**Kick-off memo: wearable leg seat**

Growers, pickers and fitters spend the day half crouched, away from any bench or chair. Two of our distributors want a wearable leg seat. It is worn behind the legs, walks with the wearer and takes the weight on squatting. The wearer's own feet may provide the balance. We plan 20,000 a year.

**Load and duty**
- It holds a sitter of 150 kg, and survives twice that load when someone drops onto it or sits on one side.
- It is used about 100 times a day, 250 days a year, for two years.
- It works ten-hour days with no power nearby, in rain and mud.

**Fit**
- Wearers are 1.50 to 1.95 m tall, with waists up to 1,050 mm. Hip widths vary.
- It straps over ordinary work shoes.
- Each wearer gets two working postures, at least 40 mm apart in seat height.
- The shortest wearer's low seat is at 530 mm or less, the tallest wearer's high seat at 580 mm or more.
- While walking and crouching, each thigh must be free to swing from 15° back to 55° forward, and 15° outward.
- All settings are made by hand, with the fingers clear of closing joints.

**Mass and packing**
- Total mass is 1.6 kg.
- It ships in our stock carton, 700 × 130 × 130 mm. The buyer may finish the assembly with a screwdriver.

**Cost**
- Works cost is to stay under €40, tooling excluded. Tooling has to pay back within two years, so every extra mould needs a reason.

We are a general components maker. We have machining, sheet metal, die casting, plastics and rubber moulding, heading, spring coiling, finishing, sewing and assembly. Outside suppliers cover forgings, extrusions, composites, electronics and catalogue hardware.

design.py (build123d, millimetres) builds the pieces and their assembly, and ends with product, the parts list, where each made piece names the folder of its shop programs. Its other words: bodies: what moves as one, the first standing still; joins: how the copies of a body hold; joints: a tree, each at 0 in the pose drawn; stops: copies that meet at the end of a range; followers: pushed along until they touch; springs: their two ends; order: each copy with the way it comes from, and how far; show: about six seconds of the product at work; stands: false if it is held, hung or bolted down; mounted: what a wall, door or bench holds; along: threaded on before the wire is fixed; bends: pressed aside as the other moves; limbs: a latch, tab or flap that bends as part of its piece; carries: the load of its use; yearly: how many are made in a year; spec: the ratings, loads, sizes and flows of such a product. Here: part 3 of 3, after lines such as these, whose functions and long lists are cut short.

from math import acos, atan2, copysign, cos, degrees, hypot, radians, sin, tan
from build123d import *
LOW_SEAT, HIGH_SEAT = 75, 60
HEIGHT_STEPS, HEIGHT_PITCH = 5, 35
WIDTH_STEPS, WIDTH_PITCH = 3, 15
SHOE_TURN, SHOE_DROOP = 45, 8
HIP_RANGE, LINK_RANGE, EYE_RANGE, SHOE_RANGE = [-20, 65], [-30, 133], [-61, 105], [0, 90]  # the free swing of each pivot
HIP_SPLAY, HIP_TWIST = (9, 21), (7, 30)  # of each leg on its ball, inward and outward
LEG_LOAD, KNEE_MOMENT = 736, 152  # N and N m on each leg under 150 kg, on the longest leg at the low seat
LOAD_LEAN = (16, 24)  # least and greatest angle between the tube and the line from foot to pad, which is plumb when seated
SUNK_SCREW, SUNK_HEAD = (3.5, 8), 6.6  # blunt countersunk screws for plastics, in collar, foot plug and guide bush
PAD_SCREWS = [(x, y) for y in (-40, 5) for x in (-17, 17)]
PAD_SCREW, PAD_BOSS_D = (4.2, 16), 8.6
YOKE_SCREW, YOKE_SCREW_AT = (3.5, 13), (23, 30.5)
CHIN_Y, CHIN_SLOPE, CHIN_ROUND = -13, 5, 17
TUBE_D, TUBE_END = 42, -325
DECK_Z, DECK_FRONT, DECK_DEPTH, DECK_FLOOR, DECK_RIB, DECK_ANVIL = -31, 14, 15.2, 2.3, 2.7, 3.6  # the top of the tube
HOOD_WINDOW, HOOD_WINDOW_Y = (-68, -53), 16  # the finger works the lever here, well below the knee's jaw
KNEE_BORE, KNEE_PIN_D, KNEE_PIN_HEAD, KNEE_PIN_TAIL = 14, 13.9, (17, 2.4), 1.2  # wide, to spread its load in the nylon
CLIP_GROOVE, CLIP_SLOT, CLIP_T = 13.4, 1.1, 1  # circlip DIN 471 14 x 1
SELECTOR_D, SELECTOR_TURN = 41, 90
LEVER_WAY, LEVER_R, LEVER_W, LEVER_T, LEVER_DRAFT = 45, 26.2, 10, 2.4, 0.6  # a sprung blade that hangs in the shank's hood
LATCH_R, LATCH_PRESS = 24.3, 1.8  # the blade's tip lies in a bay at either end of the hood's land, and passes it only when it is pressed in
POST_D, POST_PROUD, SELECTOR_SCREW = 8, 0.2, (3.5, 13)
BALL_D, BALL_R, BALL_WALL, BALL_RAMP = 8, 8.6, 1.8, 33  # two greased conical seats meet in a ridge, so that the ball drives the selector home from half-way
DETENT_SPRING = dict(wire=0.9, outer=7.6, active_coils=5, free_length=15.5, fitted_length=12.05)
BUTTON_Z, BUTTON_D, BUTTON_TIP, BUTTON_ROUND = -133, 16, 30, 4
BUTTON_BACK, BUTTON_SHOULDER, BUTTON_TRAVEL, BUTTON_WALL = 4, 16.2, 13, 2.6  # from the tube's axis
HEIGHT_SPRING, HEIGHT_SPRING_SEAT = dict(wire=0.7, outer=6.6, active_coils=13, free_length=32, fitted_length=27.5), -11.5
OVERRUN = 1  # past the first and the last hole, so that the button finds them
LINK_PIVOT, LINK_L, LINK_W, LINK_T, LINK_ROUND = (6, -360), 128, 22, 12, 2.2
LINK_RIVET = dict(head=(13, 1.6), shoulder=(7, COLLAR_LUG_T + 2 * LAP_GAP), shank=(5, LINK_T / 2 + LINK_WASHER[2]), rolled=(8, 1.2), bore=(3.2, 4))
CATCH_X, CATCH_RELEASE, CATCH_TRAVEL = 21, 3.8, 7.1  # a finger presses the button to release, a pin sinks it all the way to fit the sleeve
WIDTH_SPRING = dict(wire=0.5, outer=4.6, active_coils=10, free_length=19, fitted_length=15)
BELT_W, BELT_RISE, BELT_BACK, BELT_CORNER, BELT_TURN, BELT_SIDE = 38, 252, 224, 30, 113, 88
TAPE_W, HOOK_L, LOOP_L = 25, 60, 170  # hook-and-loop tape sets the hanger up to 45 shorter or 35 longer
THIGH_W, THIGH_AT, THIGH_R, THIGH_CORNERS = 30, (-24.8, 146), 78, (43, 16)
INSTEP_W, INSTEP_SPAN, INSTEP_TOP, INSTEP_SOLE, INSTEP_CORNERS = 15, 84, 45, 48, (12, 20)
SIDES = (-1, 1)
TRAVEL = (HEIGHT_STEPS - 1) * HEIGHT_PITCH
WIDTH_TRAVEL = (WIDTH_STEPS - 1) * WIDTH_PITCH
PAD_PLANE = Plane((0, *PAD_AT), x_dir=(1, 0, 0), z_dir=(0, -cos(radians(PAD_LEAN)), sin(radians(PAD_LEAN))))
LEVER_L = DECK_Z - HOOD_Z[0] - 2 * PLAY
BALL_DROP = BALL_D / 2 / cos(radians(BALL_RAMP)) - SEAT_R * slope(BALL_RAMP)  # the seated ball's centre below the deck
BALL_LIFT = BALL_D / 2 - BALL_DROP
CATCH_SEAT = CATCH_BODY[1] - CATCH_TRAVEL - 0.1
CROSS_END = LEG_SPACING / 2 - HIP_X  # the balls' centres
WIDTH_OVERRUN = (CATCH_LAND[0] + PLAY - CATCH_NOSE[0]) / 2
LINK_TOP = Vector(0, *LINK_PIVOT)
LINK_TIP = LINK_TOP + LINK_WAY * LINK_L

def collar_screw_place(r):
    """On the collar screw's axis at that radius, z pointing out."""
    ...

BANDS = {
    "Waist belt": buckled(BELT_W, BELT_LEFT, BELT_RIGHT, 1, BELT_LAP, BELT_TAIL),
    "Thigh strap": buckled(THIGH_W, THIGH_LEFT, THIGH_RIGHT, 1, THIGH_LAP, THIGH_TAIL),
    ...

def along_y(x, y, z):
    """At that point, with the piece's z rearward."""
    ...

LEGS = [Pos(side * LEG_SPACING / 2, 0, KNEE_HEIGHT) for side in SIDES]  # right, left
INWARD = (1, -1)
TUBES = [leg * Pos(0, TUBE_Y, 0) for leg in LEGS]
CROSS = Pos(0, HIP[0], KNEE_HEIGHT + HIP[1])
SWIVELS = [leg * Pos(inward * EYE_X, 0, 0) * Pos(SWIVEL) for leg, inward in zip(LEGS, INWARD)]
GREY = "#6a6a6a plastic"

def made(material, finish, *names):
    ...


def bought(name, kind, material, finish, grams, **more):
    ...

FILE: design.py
def buckle(name, width, socket_grams, plug_grams):
    kind = f"quick-release strap buckle with round bars, {width} mm, acetal"
    return bought(f"{name} socket", kind, "pom", "black plastic", socket_grams) | bought(f"{name} plug", kind, "pom", "black plastic", plug_grams)


def sunk_screws(*names):
    d, length = SUNK_SCREW
    threads = [{"male": True, "d": d, "pitch": -1.3, "from": [0, 0, (d - SUNK_HEAD) / 2], "to": [0, 0, -length]}]
    kind = {"bought": f"countersunk tapping screw for plastics, blunt, {d} x {length}", "material": "mild steel", "finish": "zinc steel", "grams": 0.6, "threads": threads}
    return dict.fromkeys(names, kind)


PIECES = {
    **made("PA6-GF30", GREY, "Seat pad", "Hip yoke", "Thigh beam", "Shank", "Angle selector", "Inner tube", "Height button", "Foot plug", "Collar"),
    **made("PA6-GF30", GREY, "Shoe link", "Left shoe link", "Strap eye", "Cross rod", "Cross sleeve"),
    **made("PA6", GREY, "Width button"),
    **made("TPU", GREY, "Knee cap"),
    **made("acetal (POM)", GREY, "Guide bush"),
    **made("fabric", "black fabric", *BANDS),
    **made("rubber EPDM", "black rubber", "Calf bumper"),
    **made("rubber NR", "#626262 rubber", "Foot"),
    **made("aluminium 6061-T6", "dark grey anodised aluminium", "Knee pin"),
    **made("stainless steel 304", "stainless steel", "Height spring", "Detent spring", "Width spring"),
    "Detent ball": {"bought": f"BALL {BALL_D}", "material": "stainless steel 420", "finish": "stainless steel"},
    "Link washer": {"bought": f"ISO7089 M{LINK_RIVET['shank'][0]}"},
    "Pad screw": {"bought": "TAPPING {}x{}".format(*PAD_SCREW)},
    "Yoke screw": {"bought": "TAPPING {}x{}".format(*YOKE_SCREW)},
    "Selector screw": {"bought": "TAPPING {}x{}".format(*SELECTOR_SCREW)},
    **sunk_screws("Collar screw", "Plug screw", "Bush screw"),
    **bought("Knee clip", f"external circlip DIN 471 {KNEE_BORE} x {CLIP_T}, zinc spring steel", "spring steel", "zinc steel", 0.65),
    **bought("Knee bush", "flanged plain bush 14 x 16 x 12, flange 22, plastic", "filled pa6 with solid lubricant", "dark grey plastic", 1.08),
    **bought("Selector washer", "large or penny washer ISO7093 M3.5, 11 x 0.8, zinc steel", "mild steel", "zinc steel", 0.53),
    **bought("Foot washer", "large or penny washer ISO7093 M6, 18 x 1.6, zinc steel", "mild steel", "zinc steel", 2.79),
    **bought("Link rivet", "shoulder rivet, shoulder 7 x 6.5, hollow tip 5 x 10, head 13, steel", "zinc steel", "zinc steel", 4.25, set=True),
    **bought("Eye rivet", "shoulder rivet, shoulder 7 x 5, hollow tip 5 x 10, head 11, steel", "zinc steel", "zinc steel", 3.4, set=True),
    **buckle("Belt", BELT_W, 6.4, 5.6),
    **buckle("Thigh", THIGH_W, 4.2, 3.8),
    **buckle("Instep", INSTEP_W, 1.3, 1.1),
    **bought("Belt keeper", f"elastic keeper loop for {BELT_W} mm webbing", "fabric", "black fabric", 0.4),
    **bought("Thigh keeper", f"elastic keeper loop for {THIGH_W} mm webbing", "fabric", "black fabric", 0.3),
    **bought("Hook tape", f"sew-on hook tape {TAPE_W} x {HOOK_L}, nylon", "fabric", "black fabric", 0.5),
    **bought("Loop tape", f"sew-on loop tape {TAPE_W} x {LOOP_L}, nylon", "fabric", "black fabric", 1.3),
}

X, Y, Z = Vector(1, 0, 0), Vector(0, 1, 0), Vector(0, 0, 1)


def xyz(v):
    return [round(c, 4) for c in v]


def at(place, *point):
    return xyz((place * Pos(*point)).position)


def heading(place, *direction):
    return xyz(Vector(at(place, *direction)) - place.position)


def put(*copies, side=Z, travel=30, **more):
    return {"put": list(copies), "from": xyz(side), "travel": travel, **more}


def threaded(copy):
    return {"put": [copy], "in_place": "threaded"}


def group(name, first, *steps):
    return {"group": name, "steps": [{"put": [first]}, *steps]}


def joint(name, kind, on, moves, point, axis, span, **more):
    return {"name": name, "type": kind, "on": on, "moves": moves, "at": point, "axis": xyz(axis), **({"range": span} if span else {}), **more}


def stop(name, value, *between):
    return {"joint": name, "at": value, "between": list(between)}


def spring(copy, sizes, place, fixed, moving):
    return {"copy": copy, "from": [fixed, at(place, 0, 0, 0)], "to": [moving, at(place, 0, 0, sizes["fitted_length"])]}


def outward(k, angles):
    """A range from so far inward to so far outward, for a joint whose plus is inward (0) or outward (1)."""
    return [-angles[1 - k], angles[k]]


def buckle_joins(name, strap, n):
    # One end is sewn to itself round the socket's bar; the other is pinched by the plug's two bars, and can be drawn through
    return [[f"{strap}-{n}", f"{name} socket-{n}", "sew"], [f"{strap}-{n}", f"{name} plug-{n}", "linked"]]


def splayed(angle):
    return {f"{side} hip.lean": way * angle for side, way in zip(LEG_NAMES, SIDES)}

def leg_entries(k, side):
    """The bodies, joins, joints and steps of one leg."""
    n, leg, tube, inward = k + 1, LEGS[k], TUBES[k], X * INWARD[k]

    def one(*names):
        return [f"{name}-{n}" for name in names]

    def each(name, count):
        return [f"{name}-{k * count + i + 1}" for i in range(count)]

    hip, knee, selector, latch, detent, height, button = (f"{side} {name}" for name in ("hip", "knee", "selector", "latch", "detent", "height", "button"))
    collar, link, eye, shoe = (f"{side} {name}" for name in ("collar", "link", "eye", "shoe"))
    thigh, shank, inner = (f"{side} {name}" for name in ("thigh", "shank", "inner tube"))
    bushes, caps, screws = each("Knee bush", 2), each("Knee cap", 2), each("Pad screw", len(PAD_SCREWS))
    rivets, washers, yoke_fixings, shoe_link = one("Link rivet", "Eye rivet"), each("Link washer", 2), each("Yoke screw", 2), SHOE_LINKS[k]
    pad_out = Vector(heading(PAD_PLANE.location, 0, 0, 1))
    return {
        "bodies": {
            thigh: one("Seat pad", "Hip yoke", "Thigh beam", "Thigh tab", "Thigh strap", "Thigh socket", "Thigh plug", "Thigh keeper") + bushes + screws + yoke_fixings,
            shank: one("Shank", "Knee pin", "Knee clip", "Selector washer", "Selector screw", "Detent spring", "Calf bumper", "Guide bush", "Bush screw") + caps,
            selector: one("Angle selector"),
            detent: one("Detent ball"),
            inner: one("Inner tube", "Height spring", "Foot plug", "Plug screw", "Foot washer", "Foot"),
            collar: one("Collar", "Collar screw"),
            button: one("Height button"),
            link: [shoe_link, *rivets, *washers],
            eye: one("Strap eye"),
            shoe: one("Heel band", "Instep band", "Instep socket", "Instep plug"),
        },
        "joins": [
            *[[bush, *one("Thigh beam"), "press"] for bush in bushes],
            *[[cap, *one("Shank"), "snap"] for cap in caps],
            *[[rivet, shoe_link, "stake"] for rivet in rivets],
            [*one("Knee clip", "Knee pin"), "snap"],
            [*one("Calf bumper", "Shank"), "press"],  # stretched over two pegs
            [*one("Foot", "Foot plug"), "press"],  # stretched over the barbed spigot
            # The hanger's sewn eye lies round the yoke's bar, and its two tapes cling together to close it round the belt
            *[[*one(tape, "Hanger"), "sew"] for tape in ("Hook tape", "Loop tape")],
            [*one("Thigh keeper", "Thigh strap"), "sew"],
            [*one("Thigh tab", "Seat pad"), "sew"],  # sewn to itself round the pad's lip, not to the pad
            [*one("Thigh tab", "Thigh strap"), "sew"],
            [*one("Heel band", "Instep band"), "sew"],
            *buckle_joins("Thigh", "Thigh strap", n),
            *buckle_joins("Instep", "Instep band", n),
        ],
        "joints": [
            # No stop ends the fore-and-aft swing, and the cross link can also skew between its two balls
            joint(hip, "ball", ("waist", "sleeve")[k], thigh, at(CROSS, -INWARD[k] * CROSS_END, 0, 0), -X, {"turn": HIP_RANGE, "lean": outward(k, HIP_SPLAY), "tilt": outward(1 - k, HIP_TWIST)}, slack=True),
            joint(knee, "hinge", thigh, shank, at(leg, 0, 0, 0), X, [0, LOW_SEAT], holds_by="hand"),  # it swings with the wearer's leg
            joint(selector, "hinge", shank, selector, at(tube, 0, 0, DECK_Z), Z, [0, SELECTOR_TURN], after={latch: LATCH_BEND}, holds_by=one("Angle selector", "Shank")),
            joint(detent, "slide", shank, detent, at(tube, 0, -BALL_R, DECK_Z - BALL_DROP), -Z, [0, round(BALL_LIFT, 2)]),
            joint(height, "slide", shank, inner, at(tube, 0, 0, TUBE_END), -Z, [-OVERRUN, TRAVEL + OVERRUN], after={button: BUTTON_TRAVEL}, holds_by=one("Height button", "Shank")),
            joint(button, "slide", inner, button, at(tube, 0, 0, BUTTON_Z), -Y, [0, BUTTON_TRAVEL]),
            joint(collar, "hinge", inner, collar, at(tube, 0, 0, LINK_PIVOT[1]), Z, None, after=splayed(HIP_SPLAY[0]), holds_by="hand"),  # it turns all round with the wearer's shoe
            joint(link, "hinge", collar, link, at(leg, *LINK_TOP), -X, LINK_RANGE, slack=True),
            joint(eye, "hinge", link, eye, at(leg, *LINK_TIP), X, EYE_RANGE, slack=True),
            joint(shoe, "hinge", eye, shoe, at(SWIVELS[k], 0, 0, 0), -Z, SHOE_RANGE, flexes=f"Heel band-{n}"),  # the band slips round the eye's bar
        ],
        "stops": [
            stop(knee, 0, *one("Thigh beam", "Shank")),
            stop(knee, LOW_SEAT, *one("Thigh beam", "Angle selector")),  # with the selector turned, the same two meet at HIGH_SEAT
            *[stop(selector, end, latch, *one("Shank")) for end in (0, SELECTOR_TURN)],
            stop(height, -OVERRUN, *one("Inner tube", "Shank")),
            stop(height, TRAVEL + OVERRUN, *one("Inner tube", "Guide bush")),
            stop(link, LINK_RANGE[0], shoe_link, *one("Foot")),
            stop(button, 0, *one("Height button", "Shank")),
            stop(button, BUTTON_TRAVEL, *one("Height button", "Inner tube")),
        ],
        "limbs": [{"name": latch, "of": f"Angle selector-{n}", "box": LATCH_BOX, "at": at(tube * LATCH_ROOT, 0, 0, 0), "axis": heading(LATCH_ROOT, 0, 1, 0), "range": [0, LATCH_BEND]}],
        "followers": [{"joint": detent, "between": one("Detent ball", "Angle selector"), "toward": -1}],
        "bends": [one("Hanger", "Seat pad"), one("Hanger", "Hip yoke")],
        "springs": [
            spring(f"Detent spring-{n}", DETENT_SPRING, tube * Pos(0, -BALL_R, DECK_Z - DECK_DEPTH), shank, detent),
            spring(f"Height spring-{n}", HEIGHT_SPRING, tube * along_y(0, HEIGHT_SPRING_SEAT, BUTTON_Z), inner, button),
        ],
        "order": [
            group(f"{side} foot", *one("Foot"), put(*one("Foot washer"))),
            group(f"{side} pad", *one("Seat pad"),
                  threaded(f"Thigh tab-{n}"),
                  threaded(f"Thigh strap-{n}"),
                  {"put": one("Thigh socket", "Thigh plug"), "along": f"Thigh strap-{n}"},
                  threaded(f"Thigh keeper-{n}")),
            group(f"{side} shoe harness", *one("Strap eye"),
                  threaded(f"Heel band-{n}"),
                  threaded(f"Instep band-{n}"),
                  {"put": one("Instep socket", "Instep plug"), "along": f"Instep band-{n}"}),
            group(thigh, *one("Thigh beam"),
                  *[put(bush, side=X * out) for bush, out in zip(bushes, SIDES)],
                  put(f"@{side} pad", side=pad_out, travel=60),
                  put(*screws, side=-pad_out, travel=20)),
            group(f"{side} leg", *one("Inner tube"),
                  put(*one("Height spring"), side=Y, travel=40),
                  put(*one("Height button"), side=Y),
                  put(*one("Foot plug"), side=-Z, travel=40),
                  put(*one("Plug screw"), side=-Y),
                  put(*one("Shank"), travel=250, aside={f"Height button-{n}": [0, -BUTTON_TRAVEL, 0]}),
                  put(*one("Guide bush"), side=-Z, travel=95),
                  put(*one("Bush screw"), side=Y),
                  put(*one("Collar"), side=-Z, travel=40),
                  put(*one("Collar screw"), side=Vector(heading(collar_screw_place(0), 0, 0, 1))),
                  put(f"@{side} foot", side=-Z),
                  put(*one("Detent spring"), travel=70),
                  put(*one("Detent ball"), travel=60),
                  put(*one("Angle selector"), travel=60),
                  put(*one("Selector washer"), travel=60),
                  put(*one("Selector screw"), travel=70),
                  put(*one("Calf bumper"), side=-Y),
                  put(f"@{thigh}", side=Z.rotate(Axis.X, CHIN_SLOPE + 1), travel=60),
                  put(*one("Knee pin"), side=X, travel=70),
                  put(*one("Knee clip"), side=-X),
                  *[put(cap, side=X * out) for cap, out in zip(caps, SIDES)],
                  put(shoe_link, side=inward),
                  put(washers[0], side=inward),
                  put(rivets[0], side=-inward),
                  put(f"@{side} shoe harness", side=inward),
                  put(washers[1], side=-inward),
                  put(rivets[1], side=inward)),
            group(f"{side} hanger", *one("Hip yoke"),
                  threaded(f"Hanger-{n}"),
                  put(*one("Loop tape"), side=X),
                  put(*one("Hook tape"), side=X)),  # the tapes are sewn on while it lies flat
            put(f"@{side} leg", side=pad_out, travel=60),
            put(f"@{side} hanger", side=-pad_out),
            put(*yoke_fixings, side=-pad_out, travel=20),  # for the carton the yokes and the pads come off again
        ],
    }


def both(**values):
    return {f"{side} {name}": value for name, value in values.items() for side in LEG_NAMES}


def hips(swing):
    return {f"{side} hip.turn": swing for side in LEG_NAMES}


def knees_apart(angle):
    return {f"{side} hip.tilt": -way * angle for side, way in zip(LEG_NAMES, SIDES)}


def stride(ahead, behind):
    return {f"{ahead} hip.turn": 25, f"{ahead} knee": 10, f"{ahead} link": 10, f"{behind} hip.turn": -15, f"{behind} knee": 35, f"{behind} link": 45}


LEG_NAMES, CROSS_HALVES, SHOE_LINKS = ("right", "left"), ("Cross rod-1", "Cross sleeve-1"), ("Shoe link-1", "Left shoe link-1")
LATCH_ROOT = Rot(0, 0, LEVER_WAY) * Pos(LEVER_R - LEVER_T / 2, 0, DECK_Z - LEVER_T)
LATCH_BOX = [[LEVER_W, LEVER_W, -LEVER_L - 1], [LEVER_R, LEVER_R, -LEVER_T]]
LATCH_BEND = round(degrees(LATCH_PRESS / (DECK_Z - LEVER_T - HOOD_WINDOW[0])), 1)
FOOT_PUSH = Z.rotate(Axis.X, -max(LOAD_LEAN))
RIGHT, LEFT = (leg_entries(k, side) for k, side in enumerate(LEG_NAMES))

# The wearer moves every axis: there is no drive, supply, board, sensor or cable.
product = {
    "name": "Wearable leg seat",
    "yearly": 20000,
    "pieces": PIECES,
    "bodies": {
        "waist": ["Waist belt-1", "Belt socket-1", "Belt plug-1", "Belt keeper-1", "Hanger-1", "Hook tape-1", "Loop tape-1", "Cross rod-1", "Width spring-1"],
        "width button": ["Width button-1"],
        "sleeve": ["Cross sleeve-1", "Hanger-2", "Hook tape-2", "Loop tape-2"],
        **RIGHT["bodies"],
        **LEFT["bodies"],
    },
    "joins": [*buckle_joins("Belt", "Waist belt", 1), ["Belt keeper-1", "Waist belt-1", "sew"], *RIGHT["joins"], *LEFT["joins"]],
    "joints": [
        joint("width button", "slide", "waist", "width button", at(CROSS, CATCH_X, 0, 0), -Y, [0, CATCH_TRAVEL]),
        joint("width", "slide", "waist", "sleeve", at(CROSS, 0, 0, 0), X, [-WIDTH_TRAVEL - OVERRUN, WIDTH_OVERRUN], after={"width button": CATCH_RELEASE}, holds_by=["Width button-1", "Cross sleeve-1"]),
        *RIGHT["joints"],
        *LEFT["joints"],
    ],
    "stops": [
        stop("width button", 0, "Width button-1", "Cross sleeve-1"),
        stop("width button", CATCH_TRAVEL, "Width button-1", "Cross rod-1"),
        stop("width", WIDTH_OVERRUN, "Width button-1", "Cross sleeve-1"),
        stop("width", -WIDTH_TRAVEL - OVERRUN, *CROSS_HALVES),
        *RIGHT["stops"],
        *LEFT["stops"],
    ],
    "limbs": RIGHT["limbs"] + LEFT["limbs"],
    "followers": RIGHT["followers"] + LEFT["followers"],
    "bends": RIGHT["bends"] + LEFT["bends"],
    "springs": [spring("Width spring-1", WIDTH_SPRING, CROSS * along_y(CATCH_X, CATCH_SEAT, 0), "waist", "width button"), *RIGHT["springs"], *LEFT["springs"]],
    "order": [
        {"put": ["Cross rod-1"]},
        put("Width spring-1", side=Y),
        put("Width button-1", side=Y),
        put("Cross sleeve-1", side=X, travel=50, aside={"Width button-1": [0, -CATCH_TRAVEL, 0]}),
        *RIGHT["order"],
        *LEFT["order"],
        threaded("Waist belt-1"),
        {"put": ["Belt socket-1", "Belt plug-1"], "along": "Waist belt-1"},
        threaded("Belt keeper-1"),
    ],
    "show": [
        {"move": both(button=BUTTON_TRAVEL, shoe=SHOE_TURN) | {"width button": CATCH_RELEASE}, "seconds": 0.3},
        {"move": both(height=2 * HEIGHT_PITCH, link=35, eye=35) | {"width": -WIDTH_PITCH}, "seconds": 0.7},
        {"move": both(button=0) | {"width button": 0}, "seconds": 0.2},
        {"move": stride(*LEG_NAMES), "seconds": 0.7},
        {"move": stride(*LEG_NAMES[::-1]), "seconds": 0.8},
        {"move": splayed(15) | hips(0) | both(knee=0, link=35), "seconds": 0.6},
        {"move": splayed(0) | knees_apart(12) | hips(50) | both(knee=LOW_SEAT, link=95, eye=70) | {"right collar": -25, "left collar": 25}, "seconds": 1.1},
        {"move": knees_apart(0) | hips(0) | both(knee=0, collar=0, link=35, eye=35), "seconds": 0.7},
        {"move": both(latch=LATCH_BEND), "seconds": 0.1},
        {"move": both(selector=SELECTOR_TURN), "seconds": 0.4},
        {"move": both(latch=0), "seconds": 0.1},
        {"move": hips(40) | both(knee=HIGH_SEAT, link=90, eye=70), "seconds": 1},
    ],
    "stands": False,
    "mounted": ["Waist belt-1"],  # it is worn: the wearer's waist carries it, and the wearer's own feet steady it when seated
    # A sitter of 150 kg presses each pad toward its foot, and the floor pushes back along the same line, so that the knee bends against its stop
    "carries": [{"on": ["Seat pad-1", "Seat pad-2"], "newtons": 2 * LEG_LOAD, "way": xyz(-FOOT_PUSH.rotate(Axis.X, LOW_SEAT))}],
    "spec": {
        "grams": 1600,
        "loads": [load for side in LEG_NAMES for load in ({"joint": f"{side} knee", "newton_metres": KNEE_MOMENT}, {"on": f"Foot-{LEG_NAMES.index(side) + 1}", "newtons": LEG_LOAD, "way": xyz(FOOT_PUSH)})],
    },
}
